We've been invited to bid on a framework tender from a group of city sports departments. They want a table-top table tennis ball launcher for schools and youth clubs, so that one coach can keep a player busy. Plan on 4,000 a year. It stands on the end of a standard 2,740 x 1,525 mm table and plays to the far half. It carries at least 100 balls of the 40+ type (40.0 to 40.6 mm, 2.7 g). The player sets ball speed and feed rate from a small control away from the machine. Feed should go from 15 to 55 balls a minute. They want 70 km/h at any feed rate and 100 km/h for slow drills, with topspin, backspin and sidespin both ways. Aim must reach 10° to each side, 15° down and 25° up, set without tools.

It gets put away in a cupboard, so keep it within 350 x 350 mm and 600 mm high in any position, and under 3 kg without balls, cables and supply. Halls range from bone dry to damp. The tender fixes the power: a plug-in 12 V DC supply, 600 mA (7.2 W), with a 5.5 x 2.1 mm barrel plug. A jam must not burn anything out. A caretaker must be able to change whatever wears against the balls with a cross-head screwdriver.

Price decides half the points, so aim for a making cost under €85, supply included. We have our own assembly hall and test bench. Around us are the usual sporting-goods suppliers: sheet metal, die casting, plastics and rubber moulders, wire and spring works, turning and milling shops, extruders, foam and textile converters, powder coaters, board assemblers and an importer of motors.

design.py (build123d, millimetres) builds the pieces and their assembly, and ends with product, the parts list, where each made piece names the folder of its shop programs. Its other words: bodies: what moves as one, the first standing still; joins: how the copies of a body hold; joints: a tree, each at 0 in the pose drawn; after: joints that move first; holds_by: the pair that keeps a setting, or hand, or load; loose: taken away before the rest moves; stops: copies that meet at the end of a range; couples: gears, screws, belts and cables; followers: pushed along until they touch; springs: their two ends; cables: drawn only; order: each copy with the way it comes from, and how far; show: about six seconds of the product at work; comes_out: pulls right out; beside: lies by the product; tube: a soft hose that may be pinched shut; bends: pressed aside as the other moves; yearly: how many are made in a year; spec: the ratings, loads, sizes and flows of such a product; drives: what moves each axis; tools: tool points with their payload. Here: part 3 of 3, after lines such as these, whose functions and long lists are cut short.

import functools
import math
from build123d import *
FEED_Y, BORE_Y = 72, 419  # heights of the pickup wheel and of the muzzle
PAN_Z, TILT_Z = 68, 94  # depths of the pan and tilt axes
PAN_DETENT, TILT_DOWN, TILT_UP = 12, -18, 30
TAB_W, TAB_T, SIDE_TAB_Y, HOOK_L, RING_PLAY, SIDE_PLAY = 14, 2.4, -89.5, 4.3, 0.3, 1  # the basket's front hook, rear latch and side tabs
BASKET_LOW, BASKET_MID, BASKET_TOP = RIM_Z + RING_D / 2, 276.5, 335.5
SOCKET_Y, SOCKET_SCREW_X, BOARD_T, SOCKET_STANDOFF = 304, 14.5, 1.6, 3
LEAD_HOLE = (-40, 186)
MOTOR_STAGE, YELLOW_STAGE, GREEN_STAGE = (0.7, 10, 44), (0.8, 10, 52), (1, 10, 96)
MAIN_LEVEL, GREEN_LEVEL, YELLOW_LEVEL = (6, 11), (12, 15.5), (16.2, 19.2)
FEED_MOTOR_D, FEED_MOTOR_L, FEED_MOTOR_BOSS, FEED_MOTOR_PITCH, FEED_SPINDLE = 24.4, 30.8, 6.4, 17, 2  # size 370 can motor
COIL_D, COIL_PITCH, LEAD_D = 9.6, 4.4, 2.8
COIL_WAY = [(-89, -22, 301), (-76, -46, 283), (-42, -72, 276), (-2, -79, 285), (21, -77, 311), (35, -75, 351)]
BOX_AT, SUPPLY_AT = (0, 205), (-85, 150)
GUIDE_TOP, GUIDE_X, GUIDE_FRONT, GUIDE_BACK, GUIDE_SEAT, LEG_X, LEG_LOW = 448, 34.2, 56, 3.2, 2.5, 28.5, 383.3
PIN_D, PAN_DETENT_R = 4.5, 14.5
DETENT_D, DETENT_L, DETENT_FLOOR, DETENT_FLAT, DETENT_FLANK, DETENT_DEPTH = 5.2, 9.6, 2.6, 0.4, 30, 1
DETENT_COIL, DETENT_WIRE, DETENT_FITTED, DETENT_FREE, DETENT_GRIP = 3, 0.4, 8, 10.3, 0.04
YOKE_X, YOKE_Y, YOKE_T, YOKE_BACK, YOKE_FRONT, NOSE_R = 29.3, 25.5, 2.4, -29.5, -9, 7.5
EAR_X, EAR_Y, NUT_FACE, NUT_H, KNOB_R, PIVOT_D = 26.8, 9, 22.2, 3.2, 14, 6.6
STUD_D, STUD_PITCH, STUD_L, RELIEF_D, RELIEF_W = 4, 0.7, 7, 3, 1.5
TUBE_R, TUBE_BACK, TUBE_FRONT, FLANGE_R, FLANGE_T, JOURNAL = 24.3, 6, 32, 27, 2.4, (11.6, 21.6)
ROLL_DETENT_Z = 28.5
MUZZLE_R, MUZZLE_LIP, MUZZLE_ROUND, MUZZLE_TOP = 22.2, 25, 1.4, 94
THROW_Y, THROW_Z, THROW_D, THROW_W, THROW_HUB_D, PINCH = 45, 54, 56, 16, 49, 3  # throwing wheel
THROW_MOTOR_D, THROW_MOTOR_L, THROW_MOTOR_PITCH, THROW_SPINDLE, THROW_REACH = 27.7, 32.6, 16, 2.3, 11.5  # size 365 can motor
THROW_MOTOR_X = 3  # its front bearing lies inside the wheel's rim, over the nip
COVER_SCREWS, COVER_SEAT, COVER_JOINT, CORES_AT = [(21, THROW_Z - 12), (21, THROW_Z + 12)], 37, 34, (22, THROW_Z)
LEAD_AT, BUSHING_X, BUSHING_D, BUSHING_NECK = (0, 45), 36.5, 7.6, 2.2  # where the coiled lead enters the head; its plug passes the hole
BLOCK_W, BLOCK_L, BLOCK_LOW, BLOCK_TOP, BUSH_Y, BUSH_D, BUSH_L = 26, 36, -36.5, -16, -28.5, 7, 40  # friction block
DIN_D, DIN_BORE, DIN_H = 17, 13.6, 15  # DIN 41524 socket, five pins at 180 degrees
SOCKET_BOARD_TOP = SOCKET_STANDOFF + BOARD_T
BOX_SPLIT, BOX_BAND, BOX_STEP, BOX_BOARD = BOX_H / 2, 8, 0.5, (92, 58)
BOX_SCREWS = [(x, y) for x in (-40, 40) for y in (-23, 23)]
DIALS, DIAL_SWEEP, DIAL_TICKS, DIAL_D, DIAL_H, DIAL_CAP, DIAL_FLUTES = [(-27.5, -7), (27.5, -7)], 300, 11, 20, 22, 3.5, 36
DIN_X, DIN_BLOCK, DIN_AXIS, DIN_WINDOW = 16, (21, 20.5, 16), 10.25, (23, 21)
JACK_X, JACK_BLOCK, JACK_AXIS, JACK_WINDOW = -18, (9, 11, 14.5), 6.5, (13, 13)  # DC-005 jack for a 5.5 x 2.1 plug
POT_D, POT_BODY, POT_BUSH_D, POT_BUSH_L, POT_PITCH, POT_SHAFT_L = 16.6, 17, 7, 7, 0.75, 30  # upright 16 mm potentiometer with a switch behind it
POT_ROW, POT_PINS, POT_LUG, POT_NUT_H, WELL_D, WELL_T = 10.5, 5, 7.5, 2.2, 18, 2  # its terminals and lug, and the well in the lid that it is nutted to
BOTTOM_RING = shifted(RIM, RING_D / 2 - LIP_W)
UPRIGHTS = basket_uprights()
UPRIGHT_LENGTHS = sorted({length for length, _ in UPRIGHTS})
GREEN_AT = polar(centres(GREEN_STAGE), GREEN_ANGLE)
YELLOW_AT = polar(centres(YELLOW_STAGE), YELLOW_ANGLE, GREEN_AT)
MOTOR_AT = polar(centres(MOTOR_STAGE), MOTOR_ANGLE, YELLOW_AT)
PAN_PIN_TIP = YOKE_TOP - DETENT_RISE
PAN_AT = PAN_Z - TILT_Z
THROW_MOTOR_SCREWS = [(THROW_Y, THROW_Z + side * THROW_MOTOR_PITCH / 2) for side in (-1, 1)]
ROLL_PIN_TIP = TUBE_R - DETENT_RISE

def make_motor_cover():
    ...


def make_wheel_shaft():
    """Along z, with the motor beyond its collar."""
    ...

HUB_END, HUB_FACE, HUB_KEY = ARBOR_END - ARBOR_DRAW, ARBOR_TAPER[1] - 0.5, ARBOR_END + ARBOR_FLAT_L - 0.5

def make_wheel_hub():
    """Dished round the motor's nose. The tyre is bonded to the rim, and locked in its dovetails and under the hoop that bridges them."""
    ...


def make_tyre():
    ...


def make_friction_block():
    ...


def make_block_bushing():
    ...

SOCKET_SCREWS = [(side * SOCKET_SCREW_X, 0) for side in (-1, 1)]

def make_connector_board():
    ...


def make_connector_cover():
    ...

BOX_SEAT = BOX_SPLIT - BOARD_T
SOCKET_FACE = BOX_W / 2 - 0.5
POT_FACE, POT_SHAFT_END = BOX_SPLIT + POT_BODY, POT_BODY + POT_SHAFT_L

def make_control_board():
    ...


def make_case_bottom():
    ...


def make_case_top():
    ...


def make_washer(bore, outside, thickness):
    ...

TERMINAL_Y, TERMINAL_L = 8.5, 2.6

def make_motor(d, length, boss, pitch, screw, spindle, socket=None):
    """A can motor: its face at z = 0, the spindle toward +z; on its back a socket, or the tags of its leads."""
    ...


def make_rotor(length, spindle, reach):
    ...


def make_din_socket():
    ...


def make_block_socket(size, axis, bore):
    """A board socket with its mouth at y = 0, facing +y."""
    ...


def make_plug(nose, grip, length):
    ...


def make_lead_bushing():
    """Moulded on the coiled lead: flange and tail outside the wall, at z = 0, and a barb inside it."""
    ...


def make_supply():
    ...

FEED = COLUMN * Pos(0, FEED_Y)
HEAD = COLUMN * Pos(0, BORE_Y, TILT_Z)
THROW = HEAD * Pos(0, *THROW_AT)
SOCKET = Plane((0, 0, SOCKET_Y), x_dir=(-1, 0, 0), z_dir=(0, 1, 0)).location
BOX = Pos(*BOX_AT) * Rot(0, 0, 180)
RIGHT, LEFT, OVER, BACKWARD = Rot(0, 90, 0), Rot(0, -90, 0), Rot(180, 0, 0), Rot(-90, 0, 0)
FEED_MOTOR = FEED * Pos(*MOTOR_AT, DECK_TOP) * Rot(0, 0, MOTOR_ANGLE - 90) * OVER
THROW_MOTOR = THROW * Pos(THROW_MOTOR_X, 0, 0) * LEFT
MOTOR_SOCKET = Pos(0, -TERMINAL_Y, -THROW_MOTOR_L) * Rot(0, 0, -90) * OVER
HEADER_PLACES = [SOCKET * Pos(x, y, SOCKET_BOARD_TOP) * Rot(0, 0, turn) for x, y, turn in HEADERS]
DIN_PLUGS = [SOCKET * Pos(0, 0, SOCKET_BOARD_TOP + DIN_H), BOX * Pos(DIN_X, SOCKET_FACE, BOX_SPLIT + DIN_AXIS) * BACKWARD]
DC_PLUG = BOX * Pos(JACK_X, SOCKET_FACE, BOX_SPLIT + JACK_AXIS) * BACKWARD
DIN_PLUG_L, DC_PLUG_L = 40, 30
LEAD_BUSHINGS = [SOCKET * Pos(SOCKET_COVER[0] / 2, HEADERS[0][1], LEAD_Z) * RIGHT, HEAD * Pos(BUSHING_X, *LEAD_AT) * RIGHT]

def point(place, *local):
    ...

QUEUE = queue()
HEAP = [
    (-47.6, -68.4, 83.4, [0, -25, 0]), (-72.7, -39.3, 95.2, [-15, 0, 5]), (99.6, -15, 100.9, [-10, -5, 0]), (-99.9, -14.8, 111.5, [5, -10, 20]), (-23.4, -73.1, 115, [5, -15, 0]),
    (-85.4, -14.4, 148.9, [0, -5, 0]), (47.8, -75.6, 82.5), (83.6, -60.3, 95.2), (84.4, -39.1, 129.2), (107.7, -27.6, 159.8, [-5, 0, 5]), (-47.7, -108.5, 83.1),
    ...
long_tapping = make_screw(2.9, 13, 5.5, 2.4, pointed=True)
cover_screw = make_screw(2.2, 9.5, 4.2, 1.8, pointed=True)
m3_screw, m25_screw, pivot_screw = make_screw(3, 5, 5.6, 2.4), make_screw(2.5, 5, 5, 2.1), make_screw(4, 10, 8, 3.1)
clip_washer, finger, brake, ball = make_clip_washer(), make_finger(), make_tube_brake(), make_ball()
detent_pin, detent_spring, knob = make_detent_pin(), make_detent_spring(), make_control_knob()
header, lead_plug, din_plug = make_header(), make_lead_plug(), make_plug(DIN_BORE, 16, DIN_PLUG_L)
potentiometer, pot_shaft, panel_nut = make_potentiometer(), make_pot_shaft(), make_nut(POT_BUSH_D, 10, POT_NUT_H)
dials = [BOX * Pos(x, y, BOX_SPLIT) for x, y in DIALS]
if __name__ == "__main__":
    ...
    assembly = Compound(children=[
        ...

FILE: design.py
        HEAD * make_motor_cover(),  # Motor cover-1
        *[HEAD * Pos(COVER_SEAT, *at) * RIGHT * cover_screw for at in COVER_SCREWS],  # Cover screw
        *[place * make_lead_bushing() for place in LEAD_BUSHINGS],  # Lead bushing
        THROW_MOTOR * make_motor(THROW_MOTOR_D, THROW_MOTOR_L, 10, THROW_MOTOR_PITCH, 2.5, THROW_SPINDLE, MOTOR_SOCKET),  # Throwing motor-1
        THROW_MOTOR * make_rotor(THROW_MOTOR_L, THROW_SPINDLE, THROW_REACH),  # Throwing rotor-1
        *[HEAD * Pos(THROW_MOTOR_X - 2, *at) * LEFT * m25_screw for at in THROW_MOTOR_SCREWS],  # Throwing motor screw
        THROW * RIGHT * make_wheel_shaft(),  # Wheel shaft-1
        THROW * RIGHT * make_wheel_hub(),  # Wheel hub-1
        THROW * RIGHT * make_tyre(),  # Tyre-1
        THROW * LEFT * Pos(0, 0, -HUB_END) * make_washer(3.2, 9, 0.8),  # Wheel washer-1
        THROW * LEFT * Pos(0, 0, 0.8 - HUB_END) * m3_screw,  # Wheel screw-1
        HEAD * make_friction_block(),  # Friction block-1
        HEAD * Pos(0, BUSH_Y, THROW_Z) * RIGHT * make_block_bushing(),  # Block bushing-1
        SOCKET * Pos(0, 0, SOCKET_STANDOFF) * make_connector_board(),  # Connector board-1
        SOCKET * Pos(0, 0, SOCKET_BOARD_TOP) * make_din_socket(),  # Column socket-1
        *[place * header for place in HEADER_PLACES],  # Lead header
        *[place * lead_plug for place in (*HEADER_PLACES, THROW_MOTOR * MOTOR_SOCKET)],  # Lead plug
        SOCKET * make_connector_cover(),  # Connector cover-1
        *[SOCKET * Pos(*at, SOCKET_BOARD_TOP + 1.6) * long_tapping for at in SOCKET_SCREWS],  # Long tapping screw
        BOX * make_case_bottom(),  # Case bottom-1
        BOX * Pos(0, 0, BOX_SEAT) * make_control_board(),  # Control board-1
        BOX * Pos(DIN_X, SOCKET_FACE, BOX_SPLIT) * make_block_socket(DIN_BLOCK, DIN_AXIS, DIN_BORE),  # Box socket-1
        BOX * Pos(JACK_X, SOCKET_FACE, BOX_SPLIT) * make_block_socket(JACK_BLOCK, JACK_AXIS, 5.5),  # Power jack-1
        dials[0] * potentiometer,  # Speed potentiometer-1
        dials[0] * pot_shaft,  # Speed spindle-1
        dials[1] * potentiometer,  # Feed potentiometer-1
        dials[1] * pot_shaft,  # Feed spindle-1
        BOX * make_case_top(),  # Case top-1
        *[BOX * Pos(*at, BOX_SEAT - 1.8) * OVER * long_tapping for at in BOX_SCREWS],  # Long tapping screw
        *[dial * Pos(0, 0, POT_BODY + WELL_T) * panel_nut for dial in dials],  # Panel nut
        *[dial * Pos(0, 0, POT_SHAFT_END - DIAL_H + 2) * knob for dial in dials],  # Control knob
        *[place * din_plug for place in DIN_PLUGS],  # DIN plug
        DC_PLUG * make_plug(5.5, 10, DC_PLUG_L),  # Supply plug-1
        Pos(*SUPPLY_AT) * make_supply(),  # Plug-in supply-1
        *[Pos(*at) * ball for at in QUEUE],  # Ball
        *[Pos(*at[:3]) * ball for at in HEAP],  # Ball
    ])


# ---------------------------------------------------------------- the product
def copies(name, *numbers):
    return [f"{name}-{k}" for k in numbers]


def made(name, material, finish, **more):
    return {name: {"folder": name.lower().replace(" ", "_"), "material": material, "finish": finish, **more}}


def bought(name, what, finish=None, grams=None, **more):
    return {name: {"bought": what, **({"finish": finish} if finish else {}), **({"grams": grams} if grams else {}), **more}}


def put(names, way=None, travel=40, **more):
    return {"put": [names] if isinstance(names, str) else names, **({"from": way, "travel": travel} if way else {}), **more}


def motor_threads(d, pitch, spacing):
    return [{"male": False, "d": d, "pitch": pitch, "from": [side * spacing / 2, 0, 0], "to": [side * spacing / 2, 0, -4]} for side in (-1, 1)]


def coil():
    """The turns of the coiled lead, four points to each."""
    axis = Edge.make_spline([Vector(p) for p in COIL_WAY])
    count, points, across = 4 * round(axis.length / COIL_PITCH), [], Vector(0, 0, 1)
    for k in range(count + 1):
        way = axis % (k / count)
        across = (across - way * across.dot(way)).normalized()
        out, round_ = (across.rotate(Axis((0, 0, 0), way), 90 * j) for j in (k, k + 1))
        points.append(["frame", [round(v, 2) for v in axis @ (k / count) + out * (COIL_D / 2)], [round(v, 3) for v in round_ * (math.pi * COIL_D) + way * COIL_PITCH]])
    return points


def throw_wire(side, finish):
    """From the coiled lead's end up inside the shell, out through its side, and under the motor cover to the plug in the motor."""
    y, z = CORES_AT[0], CORES_AT[1] + side
    return {"d": 1, "finish": finish, "through": [
        ["head", LEAD_END, TO_LEFT], ["head", point(HEAD, 25.5, 8, LEAD_AT[1] + 3 + side), [0, -0.5, 1]], ["head", point(HEAD, 26, y - 5, z), UP], ["head", point(HEAD, 32, y, z), TO_RIGHT],
        ["head", point(THROW_MOTOR * MOTOR_SOCKET, 5.3, -side, 2.4), UP]]}

def feed_wire(side, finish):
    """From the plug down the column's back, through the panel, and into the motor's cup."""
    x, start, terminal = LEAD_HOLE[0] + side, point(HEADER_PLACES[1], 5.3, side, 2.4), point(FEED_MOTOR, 0, side * TERMINAL_Y, -FEED_MOTOR_L - TERMINAL_L)
    cup_x, cup_z = MOTOR_AT[0] + side, FEED_Y + MOTOR_AT[1]
    return {"d": 1.3, "finish": finish, "through": [
        ["frame", start, [0, 0, -1]], ["frame", [start[0], start[1], SOCKET_Y - 26], [0, 0, -1]], ["frame", [x, 7, LEAD_HOLE[1] + 9], [0, 0, -1]], ["frame", [x, -2, LEAD_HOLE[1]], [0, -1, 0]],
        ["frame", [cup_x, -48, cup_z + 26], [0, -1, 0]], ["frame", [cup_x, -58.5, cup_z + 15], [0, 0, -1]], ["frame", terminal, [0, 0.3, -1]]]}


BLACK, WHITE, COAT = "#16171a plastic", "#ecebe4 plastic", "black paint"
UP, DOWN, FRONT, BACK, TO_RIGHT, TO_LEFT = [0, 0, 1], [0, 0, -1], [0, -1, 0], [0, 1, 0], [1, 0, 0], [-1, 0, 0]
UPRIGHT_NAMES = [f"Upright {letter}" for letter in "ABCDEFGH"]
WIRES = [f"{name}-{k + 1}" for name, size in zip(UPRIGHT_NAMES, UPRIGHT_LENGTHS) for k in range(sum(length == size for length, _ in UPRIGHTS))]
INWARD = [[round(v, 3) for v in Plane(place).x_dir] for size in UPRIGHT_LENGTHS for length, place in UPRIGHTS if length == size]
RINGS = ["Bottom ring-1", "Middle ring-1", "Top ring-1"]
STIRRERS = ["Long stirring spring-1", "Medium stirring spring-1", "Short stirring spring-1"]
QUEUED, HEAPED = copies("Ball", *range(1, len(QUEUE) + 1)), copies("Ball", *range(len(QUEUE) + 1, len(QUEUE) + len(HEAP) + 1))
PAN_STOP = math.degrees(math.asin((PAN_Z - GUIDE_FRONT) / math.hypot(YOKE_X, PAN_AT - YOKE_BACK)) - math.atan2(PAN_AT - YOKE_BACK, YOKE_X))
POUR_Z = 355  # between the basket's dip and the head
PAN_SPRING = [[0, -PAN_Z - PAN_DETENT_R, PAN_PIN_TIP + DETENT_FLOOR + along] for along in (0, DETENT_FITTED)]
ROLL_SPRING = [point(HEAD, -ROLL_PIN_TIP - DETENT_FLOOR - along, 0, ROLL_DETENT_Z) for along in (0, DETENT_FITTED)]
FEED_MOTOR_NAME = "brushed DC motor size 370, 12 V 8000 rpm, 10 ohm, knurled spindle, with 250 mm leads to a PH plug"
THROW_MOTOR_NAME = "brushed DC motor size 365, 12 V 30000 rpm 5 W, 2.2 ohm, with PH socket and 1.1 A resettable fuse on its can"
POT_NAME = "potentiometer 16 mm 2k with off switch 1 A, M7 bush, knurled split shaft 6 x 30"
POT_THREAD = [{"male": True, "d": POT_BUSH_D, "pitch": POT_PITCH, "from": [0, 0, POT_BODY], "to": [0, 0, POT_BODY + POT_BUSH_L]}]
LEAD_END = point(LEAD_BUSHINGS[1], 0, 0, -BUSHING_NECK - 3)
FRONT_HOOK = [0, BOTTOM_RING[0][1], BASKET_LOW]

product = {
    "name": "Table tennis ball launcher",
    "yearly": 4000,
    "pieces": {
        **made("Bucket", "ABS", "#14161c plastic"), **made("Bucket pad", "rubber EPDM", "black rubber"), **made("Clip washer", "PA6", BLACK),
        **{k: v for name in RINGS for k, v in made(name[:-2], "mild steel S235", COAT).items()},
        **{k: v for name in UPRIGHT_NAMES for k, v in made(name, "mild steel S235", COAT).items()},
        **made("Back panel", "ABS", BLACK), **made("Clear cover", "PC", "clear"),
        **made("Feed plate", "acetal (POM)", BLACK), **made("Feed cap", "ABS", BLACK), **made("Cap plug", "rubber NR", "black rubber"),
        **made("Motor pinion", "acetal (POM)", WHITE), **made("Yellow gear", "PBT", "#e8c520 plastic"), **made("Green gear", "PBT", "#2f9e48 plastic"), **made("Main gear", "PBT", WHITE),
        **made("Pickup wheel", "acetal (POM)", BLACK), **made("Finger", "acetal (POM)", WHITE),
        **{k: v for name in STIRRERS for k, v in made(name[:-2], "stainless spring steel 301", "stainless steel", flexible=True).items()},
        **made("Upper guide", "ABS", BLACK), **made("Top cap", "ABS", BLACK), **made("Pivot guide", "PA6-GF30", BLACK), **made("Discharge tube", "PA6-GF30", BLACK),
        **made("Detent pin", "acetal (POM)", WHITE), **made("Detent spring", "spring steel", "steel"),
        **made("Discharge spring", "stainless spring steel 301", "stainless steel", flexible=True), **made("Tube brake", "foam", "black rubber"),
        **made("Pivot bush", "acetal (POM)", BLACK), **made("Tilt pointer", "acetal (POM)", "#d8a23a plastic"),
        **made("Tilt knob", "brass C360", "brass", threads=[{"male": True, "d": STUD_D, "pitch": STUD_PITCH, "from": [0, 0, -RELIEF_W], "to": [0, 0, -STUD_L]}]),
        **made("Left shell", "ABS", BLACK), **made("Right shell", "ABS", BLACK), **made("Motor cover", "ABS", BLACK),
        **made("Wheel shaft", "brass C360", "brass"), **made("Wheel hub", "PA6-GF30", WHITE), **made("Tyre", "rubber NR", "black rubber"),
        **made("Friction block", "rubber NR", "black rubber"), **made("Block bushing", "acetal (POM)", WHITE),
        **made("Connector board", "FR4", "green"), **made("Connector cover", "ABS", BLACK),
        **made("Case bottom", "ABS", BLACK), **made("Case top", "ABS", BLACK), **made("Control board", "FR4", "green"), **made("Control knob", "PA6", BLACK),
        **bought("Tapping screw", "TAPPING 2.9x9.5"), **bought("Finger screw", "TAPPING 2.9x8"), **bought("Long tapping screw", "TAPPING 2.9x13"),
        **bought("Head screw", "TAPPING 4.2x32"), **bought("Cover screw", "TAPPING 2.2x9.5"),
        # The machine screws have a nylon locking patch, which their names leave out
        **bought("Feed motor screw", "ISO7045 M3x5"), **bought("Throwing motor screw", "ISO7045 M2.5x5"), **bought("Wheel screw", "ISO7045 M3x5"),
        **bought("Pivot screw", "ISO7045 M4x10"), **bought("Tube nut", "ISO4032 M4"), **bought("Mounting bolt", "ISO4017 M5x20"), **bought("Wing nut", "DIN315 M5"),
        **bought("Large washer", "large washer ISO 7093 5.3 x 15", "zinc steel", material="mild steel S235"),
        **bought("Hub washer", "fender washer 3.2 x 15", "zinc steel", material="mild steel S235"),
        **bought("Wheel washer", "large washer ISO 7093 3.2 x 9", "zinc steel", material="mild steel S235"),
        **bought("Feed motor", FEED_MOTOR_NAME, "zinc steel", 50, threads=motor_threads(3, 0.5, FEED_MOTOR_PITCH)), **bought("Feed rotor", FEED_MOTOR_NAME, "steel"),
        **bought("Throwing motor", THROW_MOTOR_NAME, "zinc steel", 53, threads=motor_threads(2.5, 0.45, THROW_MOTOR_PITCH)), **bought("Throwing rotor", THROW_MOTOR_NAME, "steel"),
        **bought("Column socket", "DIN 41524 socket 5 pins 180 deg, upright, 2 A", "black plastic", 5),
        **bought("Box socket", "DIN 41524 socket 5 pins 180 deg, right angle, 2 A", "black plastic", 6),
        **bought("DIN plug", "DIN 41524 plug 5 pins 180 deg, moulded on the cable, 2 A", "black plastic", 9),
        **bought("Lead header", "header JST S2B-PH-K, 2 A", "white plastic", 0.2), **bought("Lead plug", "keyed plug JST PHR-2, 2 A", "white plastic", 0.1),
        **bought("Power jack", "barrel jack DC-005 5.5 x 2.1, 2 A", "black plastic", 2), **bought("Supply plug", "barrel plug 5.5 x 2.1, moulded on the cord", "black plastic", 4),
        **bought("Plug-in supply", "plug-in power supply 12 V DC 600 mA, class II, short-circuit proof", "black plastic", 260),
        **bought("Speed potentiometer", POT_NAME, "zinc steel", 8, threads=POT_THREAD), **bought("Speed spindle", POT_NAME, "aluminium", 3),
        **bought("Feed potentiometer", POT_NAME, "zinc steel", 8, threads=POT_THREAD), **bought("Feed spindle", POT_NAME, "aluminium", 3),
        **bought("Panel nut", "panel nut M7 x 0.75, 10 across flats", "zinc steel", material="mild steel S235",
                 threads=[{"male": False, "d": POT_BUSH_D, "pitch": POT_PITCH, "from": [0, 0, 0], "to": [0, 0, POT_NUT_H]}]),
        **bought("Lead bushing", "strain relief bushing for a 7.6 hole, moulded on the coiled lead", "black rubber", 0.3, material="TPE"),
        **bought("Ball", "table tennis ball 40+", "#ffa52e plastic", 2.7, material="ABS", prop=True),
    },
    "bodies": {
        "frame": ["Bucket-1"],
        "pickup": ["Main gear-1", "Pickup wheel-1", *copies("Finger", 1, 2, 3), *copies("Finger screw", 1, 2, 3), *STIRRERS],
        "green gear": ["Green gear-1"], "yellow gear": ["Yellow gear-1"], "feed rotor": ["Feed rotor-1", "Motor pinion-1"],
        "pivot guide": ["Pivot guide-1", QUEUED[-2]], "pan pin": ["Detent pin-1"],
        "tube": ["Discharge tube-1", "Discharge spring-1", *copies("Tube brake", 1, 2), *copies("Tube nut", 1, 2, 3), "Pivot bush-1", "Tilt pointer-1", *copies("Pivot screw", 1, 2)],
        "knob": ["Tilt knob-1"],
        "head": ["Left shell-1", "Right shell-1", *copies("Head screw", 1, 2, 3, 4), "Motor cover-1", *copies("Cover screw", 1, 2), "Throwing motor-1", *copies("Throwing motor screw", 1, 2),
                 "Friction block-1", "Block bushing-1", "Detent spring-2", "Lead bushing-2", "Lead plug-3"],
        "roll pin": ["Detent pin-2"],
        "wheel": ["Throwing rotor-1", "Wheel shaft-1", "Wheel hub-1", "Tyre-1", "Wheel washer-1", "Wheel screw-1"],
        "speed dial": ["Speed spindle-1", "Control knob-1"], "feed dial": ["Feed spindle-1", "Control knob-2"],
        "ball": [QUEUED[-1]],
    },
    "joins": [
        *([wire, ring, "weld"] for wire in WIRES for ring in RINGS),  # cross-wire resistance welds; each ring's own butt weld isn't listed
        ["Bottom ring-1", "Bucket-1", "snap"], ["Bucket pad-1", "Bucket-1", "glue"], ["Clear cover-1", "Back panel-1", "snap"],
        ["Cap plug-1", "Feed cap-1", "press"], ["Motor pinion-1", "Feed rotor-1", "press"], *([spring, "Pickup wheel-1", "press"] for spring in STIRRERS),
        ["Detent spring-1", "Top cap-1", "press"], ["Detent spring-2", "Left shell-1", "press"], *([brake, "Discharge tube-1", "glue"] for brake in copies("Tube brake", 1, 2)),  # self-adhesive
        ["Discharge spring-1", "Discharge tube-1", "glue"], ["Wheel shaft-1", "Throwing rotor-1", "press"], ["Tyre-1", "Wheel hub-1", "overmould"],
        ["Block bushing-1", "Friction block-1", "press"], ["Lead bushing-2", "Right shell-1", "snap"], *(["Discharge tube-1", nut, "overmould"] for nut in copies("Tube nut", 1, 2, 3)),
        *([part, "Connector board-1", "solder"] for part in ("Column socket-1", "Lead header-1", "Lead header-2")),
        *([part, "Control board-1", "solder"] for part in ("Box socket-1", "Power jack-1", "Speed potentiometer-1", "Feed potentiometer-1")),
        ["Control knob-1", "Speed spindle-1", "press"], ["Control knob-2", "Feed spindle-1", "press"],
        # The plugs are held by their contact springs and pull out by hand
        ["Lead plug-1", "Lead header-1", "press"], ["Lead plug-2", "Lead header-2", "press"], ["DIN plug-1", "Column socket-1", "press"], ["DIN plug-2", "Box socket-1", "press"],
        ["Lead plug-3", "Throwing motor-1", "press"], ["Supply plug-1", "Power jack-1", "press"],
    ],
    "joints": [
        {"name": "feed", "type": "hinge", "on": "frame", "moves": "pickup", "at": point(FEED, 0, 0, MAIN_LEVEL[1]), "axis": FRONT},
        {"name": "green gear", "type": "hinge", "on": "frame", "moves": "green gear", "at": point(FEED, *GREEN_AT, GREEN_LEVEL[0]), "axis": FRONT},
        {"name": "yellow gear", "type": "hinge", "on": "frame", "moves": "yellow gear", "at": point(FEED, *YELLOW_AT, YELLOW_LEVEL[0]), "axis": FRONT},
        {"name": "feed rotor", "type": "hinge", "on": "frame", "moves": "feed rotor", "at": point(FEED_MOTOR, 0, 0, 0), "axis": FRONT},
        {"name": "pan", "type": "hinge", "on": "frame", "moves": "pivot guide", "at": [0, -PAN_Z, BORE_Y], "axis": UP, "range": [-PAN_STOP, PAN_STOP], "holds_by": ["Detent pin-1", "Pivot guide-1"]},
        {"name": "pan detent", "type": "slide", "on": "frame", "moves": "pan pin", "at": PAN_SPRING[0], "axis": UP, "range": [0, DETENT_DEPTH]},
        {"name": "tilt", "type": "hinge", "on": "pivot guide", "moves": "tube", "at": point(HEAD, 0, 0, 0), "axis": TO_LEFT, "range": [TILT_DOWN, TILT_UP], "after": {"tilt lock": 90},
         "holds_by": ["Tilt knob-1", "Pivot guide-1"]},
        {"name": "tilt lock", "type": "screw", "on": "tube", "moves": "knob", "at": point(HEAD, YOKE_X, 0, -KNOB_R), "axis": TO_RIGHT, "pitch": STUD_PITCH, "range": [0, 1800], "comes_out": True},
        # The roll has no stop, but the coiled lead allows about a turn each way
        {"name": "roll", "type": "hinge", "on": "tube", "moves": "head", "at": point(HEAD, 0, 0, sum(JOURNAL) / 2), "axis": FRONT, "holds_by": ["Detent pin-2", "Discharge tube-1"]},
        {"name": "roll detent", "type": "slide", "on": "head", "moves": "roll pin", "at": ROLL_SPRING[0], "axis": TO_LEFT, "range": [0, DETENT_DEPTH]},
        {"name": "throw", "type": "hinge", "on": "head", "moves": "wheel", "at": point(THROW_MOTOR, 0, 0, 0), "axis": TO_LEFT},
        *({"name": f"{name} dial", "type": "hinge", "on": "frame", "moves": f"{name} dial", "at": point(BOX, *at, POT_FACE), "axis": DOWN, "range": [-DIAL_SWEEP / 2, DIAL_SWEEP / 2],
           "holds_by": [f"{name.title()} spindle-1", f"{name.title()} potentiometer-1"]} for name, at in zip(("speed", "feed"), DIALS)),
        # The next ball pushes this one past the spring, the wheel throws it, and it flies on an arc
        {"name": "shot", "type": "slide", "on": "tube", "moves": "ball", "at": list(QUEUE[-1]), "axis": FRONT, "range": [0, 260], "loose": True},
    ],
    "stops": [*({"joint": "pan", "at": way * PAN_STOP, "between": ["Pivot guide-1", "Upper guide-1"]} for way in (-1, 1)),
              *({"joint": "tilt", "at": end, "between": ["Tilt knob-1", "Pivot guide-1"]} for end in (TILT_DOWN, TILT_UP))],
    "couples": [{"follows": "green gear", "drive": "feed", "ratio": -GREEN_STAGE[2] / GREEN_STAGE[1], "between": ["Green gear-1", "Main gear-1"]},
                {"follows": "yellow gear", "drive": "green gear", "ratio": -YELLOW_STAGE[2] / YELLOW_STAGE[1], "between": ["Yellow gear-1", "Green gear-1"]},
                {"follows": "feed rotor", "drive": "yellow gear", "ratio": -MOTOR_STAGE[2] / MOTOR_STAGE[1], "between": ["Motor pinion-1", "Yellow gear-1"]}],
    "followers": [{"joint": "pan detent", "between": ["Detent pin-1", "Pivot guide-1"], "toward": -1}, {"joint": "roll detent", "between": ["Detent pin-2", "Discharge tube-1"], "toward": -1}],
    "springs": [{"copy": "Detent spring-1", "from": ["pan pin", PAN_SPRING[0]], "to": ["frame", PAN_SPRING[1]]},
                {"copy": "Detent spring-2", "from": ["roll pin", ROLL_SPRING[0]], "to": ["head", ROLL_SPRING[1]]}],
    "bends": [["Discharge spring-1", QUEUED[-1]]],
    # Feed: 5700 rpm over 220:1 is 26 rpm, 78 fingers a minute, of which about four in five bring a ball. At 73%, 0.28 N m takes 0.15 A, which the fuse holds; a stall gives 1.1 N m.
    "drives": [{"joint": "feed", "by": ["Feed motor-1", "Feed rotor-1"], "rated": 0.28, "peak": 1.1, "speed": 156},
               {"joint": "throw", "by": ["Throwing motor-1", "Throwing rotor-1"], "rated": 0.002, "peak": 0.004, "speed": 138000}],
    "tools": [{"on": "Right shell-1", "at": point(HEAD, 0, 0, MUZZLE_TOP), "payload_kg": 0.0027}],
    # One rail: 12 V DC, 600 mA, from the plug-in supply by its cord to the control board; the speed knob's off switch cuts it for both motors.
    # Q1 senses the whole current, and from 0.55 A turns the throwing motor down: the supply isn't overloaded by a start, a shot or a jam, and the feed keeps its voltage.
    # Throwing motor: a diode that keeps the coasting wheel from driving the feed, step-down converter U1 (3 A, 0.8 W of loss), 1.5 to 10 V, DIN pins 1 and 4, connector board, coiled lead, and a 1.1 A resettable fuse on the motor's can.
    # Feed motor: the feed knob's switch, regulator U2, 1.25 to 9.6 V, 0.05 A, 5.6 ohms and a 0.16 A resettable fuse against jams, DIN pins 3 and 5, connector board, red and black wire.
    # There are no brakes, encoders or sensors.
    "cables": [
        {"d": LEAD_D, "finish": "black rubber", "through": [
            ["frame", point(HEADER_PLACES[0], 5.3, 0, 2.4), TO_LEFT], ["frame", point(LEAD_BUSHINGS[0], 0, 0, 4), TO_LEFT], ["frame", [-58, 5, SOCKET_Y + 5], [-1, -0.25, -0.15]],
            ["frame", [-76, -5, SOCKET_Y + 1], [-1, -0.8, 0]], *coil(),
            ["head", [47, -108, 388], [0.15, -0.9, 1]], ["head", [48, -132, 412], [-0.2, -0.7, 0.7]], ["head", point(LEAD_BUSHINGS[1], 0, 0, 4), TO_LEFT], ["head", LEAD_END, TO_LEFT]]},
        throw_wire(-1, "red plastic"), throw_wire(1, "black plastic"),
        feed_wire(-1, "red plastic"), feed_wire(1, "black plastic"),
        {"d": 5, "finish": "black rubber", "through": [["frame", point(DIN_PLUGS[0], 0, 0, DIN_PLUG_L), BACK], ["frame", [0, 95, SOCKET_Y - 45], DOWN], ["frame", [-8, 85, 90], DOWN],
                                                       ["frame", point(DIN_PLUGS[1], 0, 0, DIN_PLUG_L), BACK]]},
        {"d": 3, "finish": "black rubber", "through": [["frame", point(DC_PLUG, 0, 0, DC_PLUG_L), FRONT], ["frame", [5, 85, 4], [-1, -1, 0]], ["frame", [-60, 72, 1.5], TO_LEFT],
                                                       ["frame", [SUPPLY_AT[0], SUPPLY_AT[1] - 31, 12], BACK]]},
    ],
    "order": [
        put("Bucket-1"), put("Bucket pad-1", DOWN, 10),
        {"group": "feed motor", "steps": [put(["Feed motor-1", "Feed rotor-1"]), put("Feed cap-1", BACK, 60), put(copies("Feed motor screw", 1, 2), BACK, 20), put("Motor pinion-1", BACK, 15), put("Cap plug-1", FRONT, 10)]},
        {"group": "pickup wheel", "steps": [put("Pickup wheel-1"), put(copies("Finger", 1, 2, 3), FRONT, 15), put(copies("Finger screw", 1, 2, 3), FRONT, 15), put(STIRRERS, FRONT, 15)]},
        {"group": "connector", "steps": [put("Connector board-1"), put(["Column socket-1", *copies("Lead header", 1, 2)], BACK, 20)]},
        {"group": "tube", "steps": [put("Discharge tube-1"), put("Tube nut-1", TO_RIGHT, 8), put(copies("Tube nut", 2, 3), TO_LEFT, 8), put("Discharge spring-1", BACK, 60), put("Tube brake-1", TO_LEFT, 10), put("Tube brake-2", TO_RIGHT, 10)]},
        # The tyre is moulded over its hub
        {"group": "wheel", "steps": [put("Wheel hub-1"), put("Tyre-1", in_place="poured")]},
        {"group": "throwing motor", "steps": [put(["Throwing motor-1", "Throwing rotor-1"]), put("Wheel shaft-1", TO_LEFT, 15)]},
        {"group": "block", "steps": [put("Friction block-1"), put("Block bushing-1", TO_LEFT, 40)]},
        # The coiled lead comes with both bushings and plugs. One plug goes in through the bushing's hole and out through the cores'; the other end hangs free until the head is on the column.
        {"group": "right half", "steps": [put("Right shell-1"), put("@throwing motor", TO_RIGHT, 60), put(copies("Throwing motor screw", 1, 2), TO_LEFT, 20), put("Lead bushing-2", TO_RIGHT, 10), put("Lead plug-3", DOWN, 8),
                                          put("Motor cover-1", TO_RIGHT, 30), put(copies("Cover screw", 1, 2), TO_RIGHT, 25), put("@wheel", TO_LEFT, 25), put("Wheel washer-1", TO_LEFT, 10), put("Wheel screw-1", TO_LEFT, 12), put("@block", TO_LEFT, 30)]},
        {"group": "head", "steps": [put("Left shell-1"), put("Detent spring-2", TO_RIGHT, 45), put("Detent pin-2", TO_RIGHT, 40), put("@tube", TO_RIGHT, 35), put("@right half", TO_RIGHT, 40),
                                    put(copies("Head screw", 1, 2, 3, 4), TO_RIGHT, 55)]},
        {"group": "top cap", "steps": [put("Top cap-1"), put("Detent spring-1", DOWN, 15), put("Detent pin-1", DOWN, 15)]},
        {"group": "column", "steps": [
            put("Back panel-1"), put("Feed plate-1", FRONT, 45), put("Hub washer-2", BACK, 10), put(copies("Tapping screw", 1, 2, 3, 15), BACK, 15),
            put("Main gear-1", FRONT), put("Green gear-1", FRONT), put("Yellow gear-1", FRONT),
            put("@feed motor", FRONT), put(copies("Tapping screw", 4, 5), FRONT), put("@pickup wheel", FRONT, 20), put("Hub washer-1", FRONT, 75), put("Tapping screw-6", FRONT, 80),
            put("Upper guide-1", UP, 70), put(copies("Tapping screw", 7, 8, 9, 10), BACK, 15), put("Pivot guide-1", UP, 70), put("@top cap", UP, 15), put(copies("Tapping screw", 11, 12, 13, 14), UP, 50),
            put(QUEUED[-2], FRONT, 60), put(QUEUED[-3], path=[[0, 5.5, -9], [0, 2.2, -13], [0, 0, -25], [0, -60, 0]]),
            put(QUEUED[-4], path=[[0, 0, -10], [0, -60, 0]]), put(QUEUED[:-4:2], FRONT, 50), put(QUEUED[1:-4:2], FRONT, 50), put("Clear cover-1", FRONT, 140),
            put("@head", FRONT, 40), put("Pivot bush-1", TO_LEFT, 10), put("Tilt pointer-1", TO_RIGHT, 10), put("Pivot screw-1", TO_LEFT, 15), put("Pivot screw-2", TO_RIGHT, 15), put("Tilt knob-1", TO_RIGHT, 15),
            # The feed motor's plug has come through the panel's hole; both leads are plugged in last.
            put("@connector", BACK, 15), put("Lead plug-2", DOWN, 12), put("Lead plug-1", TO_LEFT, 12), put("Lead bushing-1", BACK, 15), put("Connector cover-1", BACK, 25),
            put(copies("Long tapping screw", 1, 2), BACK, 30), put(QUEUED[-1], FRONT, 100)]},
        {"group": "basket", "steps": [put("Bottom ring-1"), put("Middle ring-1", UP, 20), put("Top ring-1", UP, 20), *(put(wire, way, 6) for wire, way in zip(WIRES, INWARD))]},
        put("@basket", path=[[0, -HOOK_L - 0.5, 0], [0, 0, 20]], turn={"at": FRONT_HOOK, "axis": TO_RIGHT, "angle": 8}), put("@column", UP, 340), put(copies("Mounting bolt", 1, 2), BACK, 30),
        put(copies("Clip washer", 1, 2), FRONT, 20), put(copies("Large washer", 1, 2), FRONT, 15), put(copies("Wing nut", 1, 2), FRONT, 15),
        {"group": "control board", "steps": [put("Control board-1"), put(["Box socket-1", "Power jack-1"], UP, 10),
                                             put(["Speed potentiometer-1", "Speed spindle-1"], UP, 10), put(["Feed potentiometer-1", "Feed spindle-1"], UP, 10)]},
        {"group": "control box", "steps": [put("Case bottom-1"), put("@control board", UP, 10), put("Case top-1", UP, 55), put(copies("Long tapping screw", 3, 4, 5, 6), DOWN, 40),
                                           put(copies("Panel nut", 1, 2), UP, 35), put(copies("Control knob", 1, 2), UP, 25)]},
        put("@control box", UP, 20), put("Plug-in supply-1", UP, 20), put("DIN plug-1", BACK, 20), put(["DIN plug-2", "Supply plug-1"], FRONT, 20),
        *(put(ball, path=[*rolled, [0, 0, POUR_Z - z - sum(move[2] for move in rolled)], [0, -260, 0] if abs(x) < 80 else [0, 0, 160]]) for ball, (x, _, z, *rolled) in zip(HEAPED, HEAP)),
    ],
    "show": [{"move": {"speed dial": 100, "feed dial": 60, "tilt lock": 90}, "seconds": 0.6}, {"move": {"tilt": 14, "pan": PAN_DETENT, "throw": 720}, "seconds": 1}, {"move": {"tilt lock": 0, "throw": 1440}, "seconds": 0.4},
             {"move": {"roll": 90, "throw": 2880}, "seconds": 1}, {"move": {"pan": -PAN_DETENT, "roll": 0, "feed": 120, "throw": 5040}, "seconds": 1.5},
             {"move": {"feed": 240, "throw": 7200, "shot": 260}, "seconds": 1.5, "steady": True}],
    "beside": ["Plug-in supply-1"],
    "spec": {"grams": 2560, "volts": 12, "watts": 7.2},
}
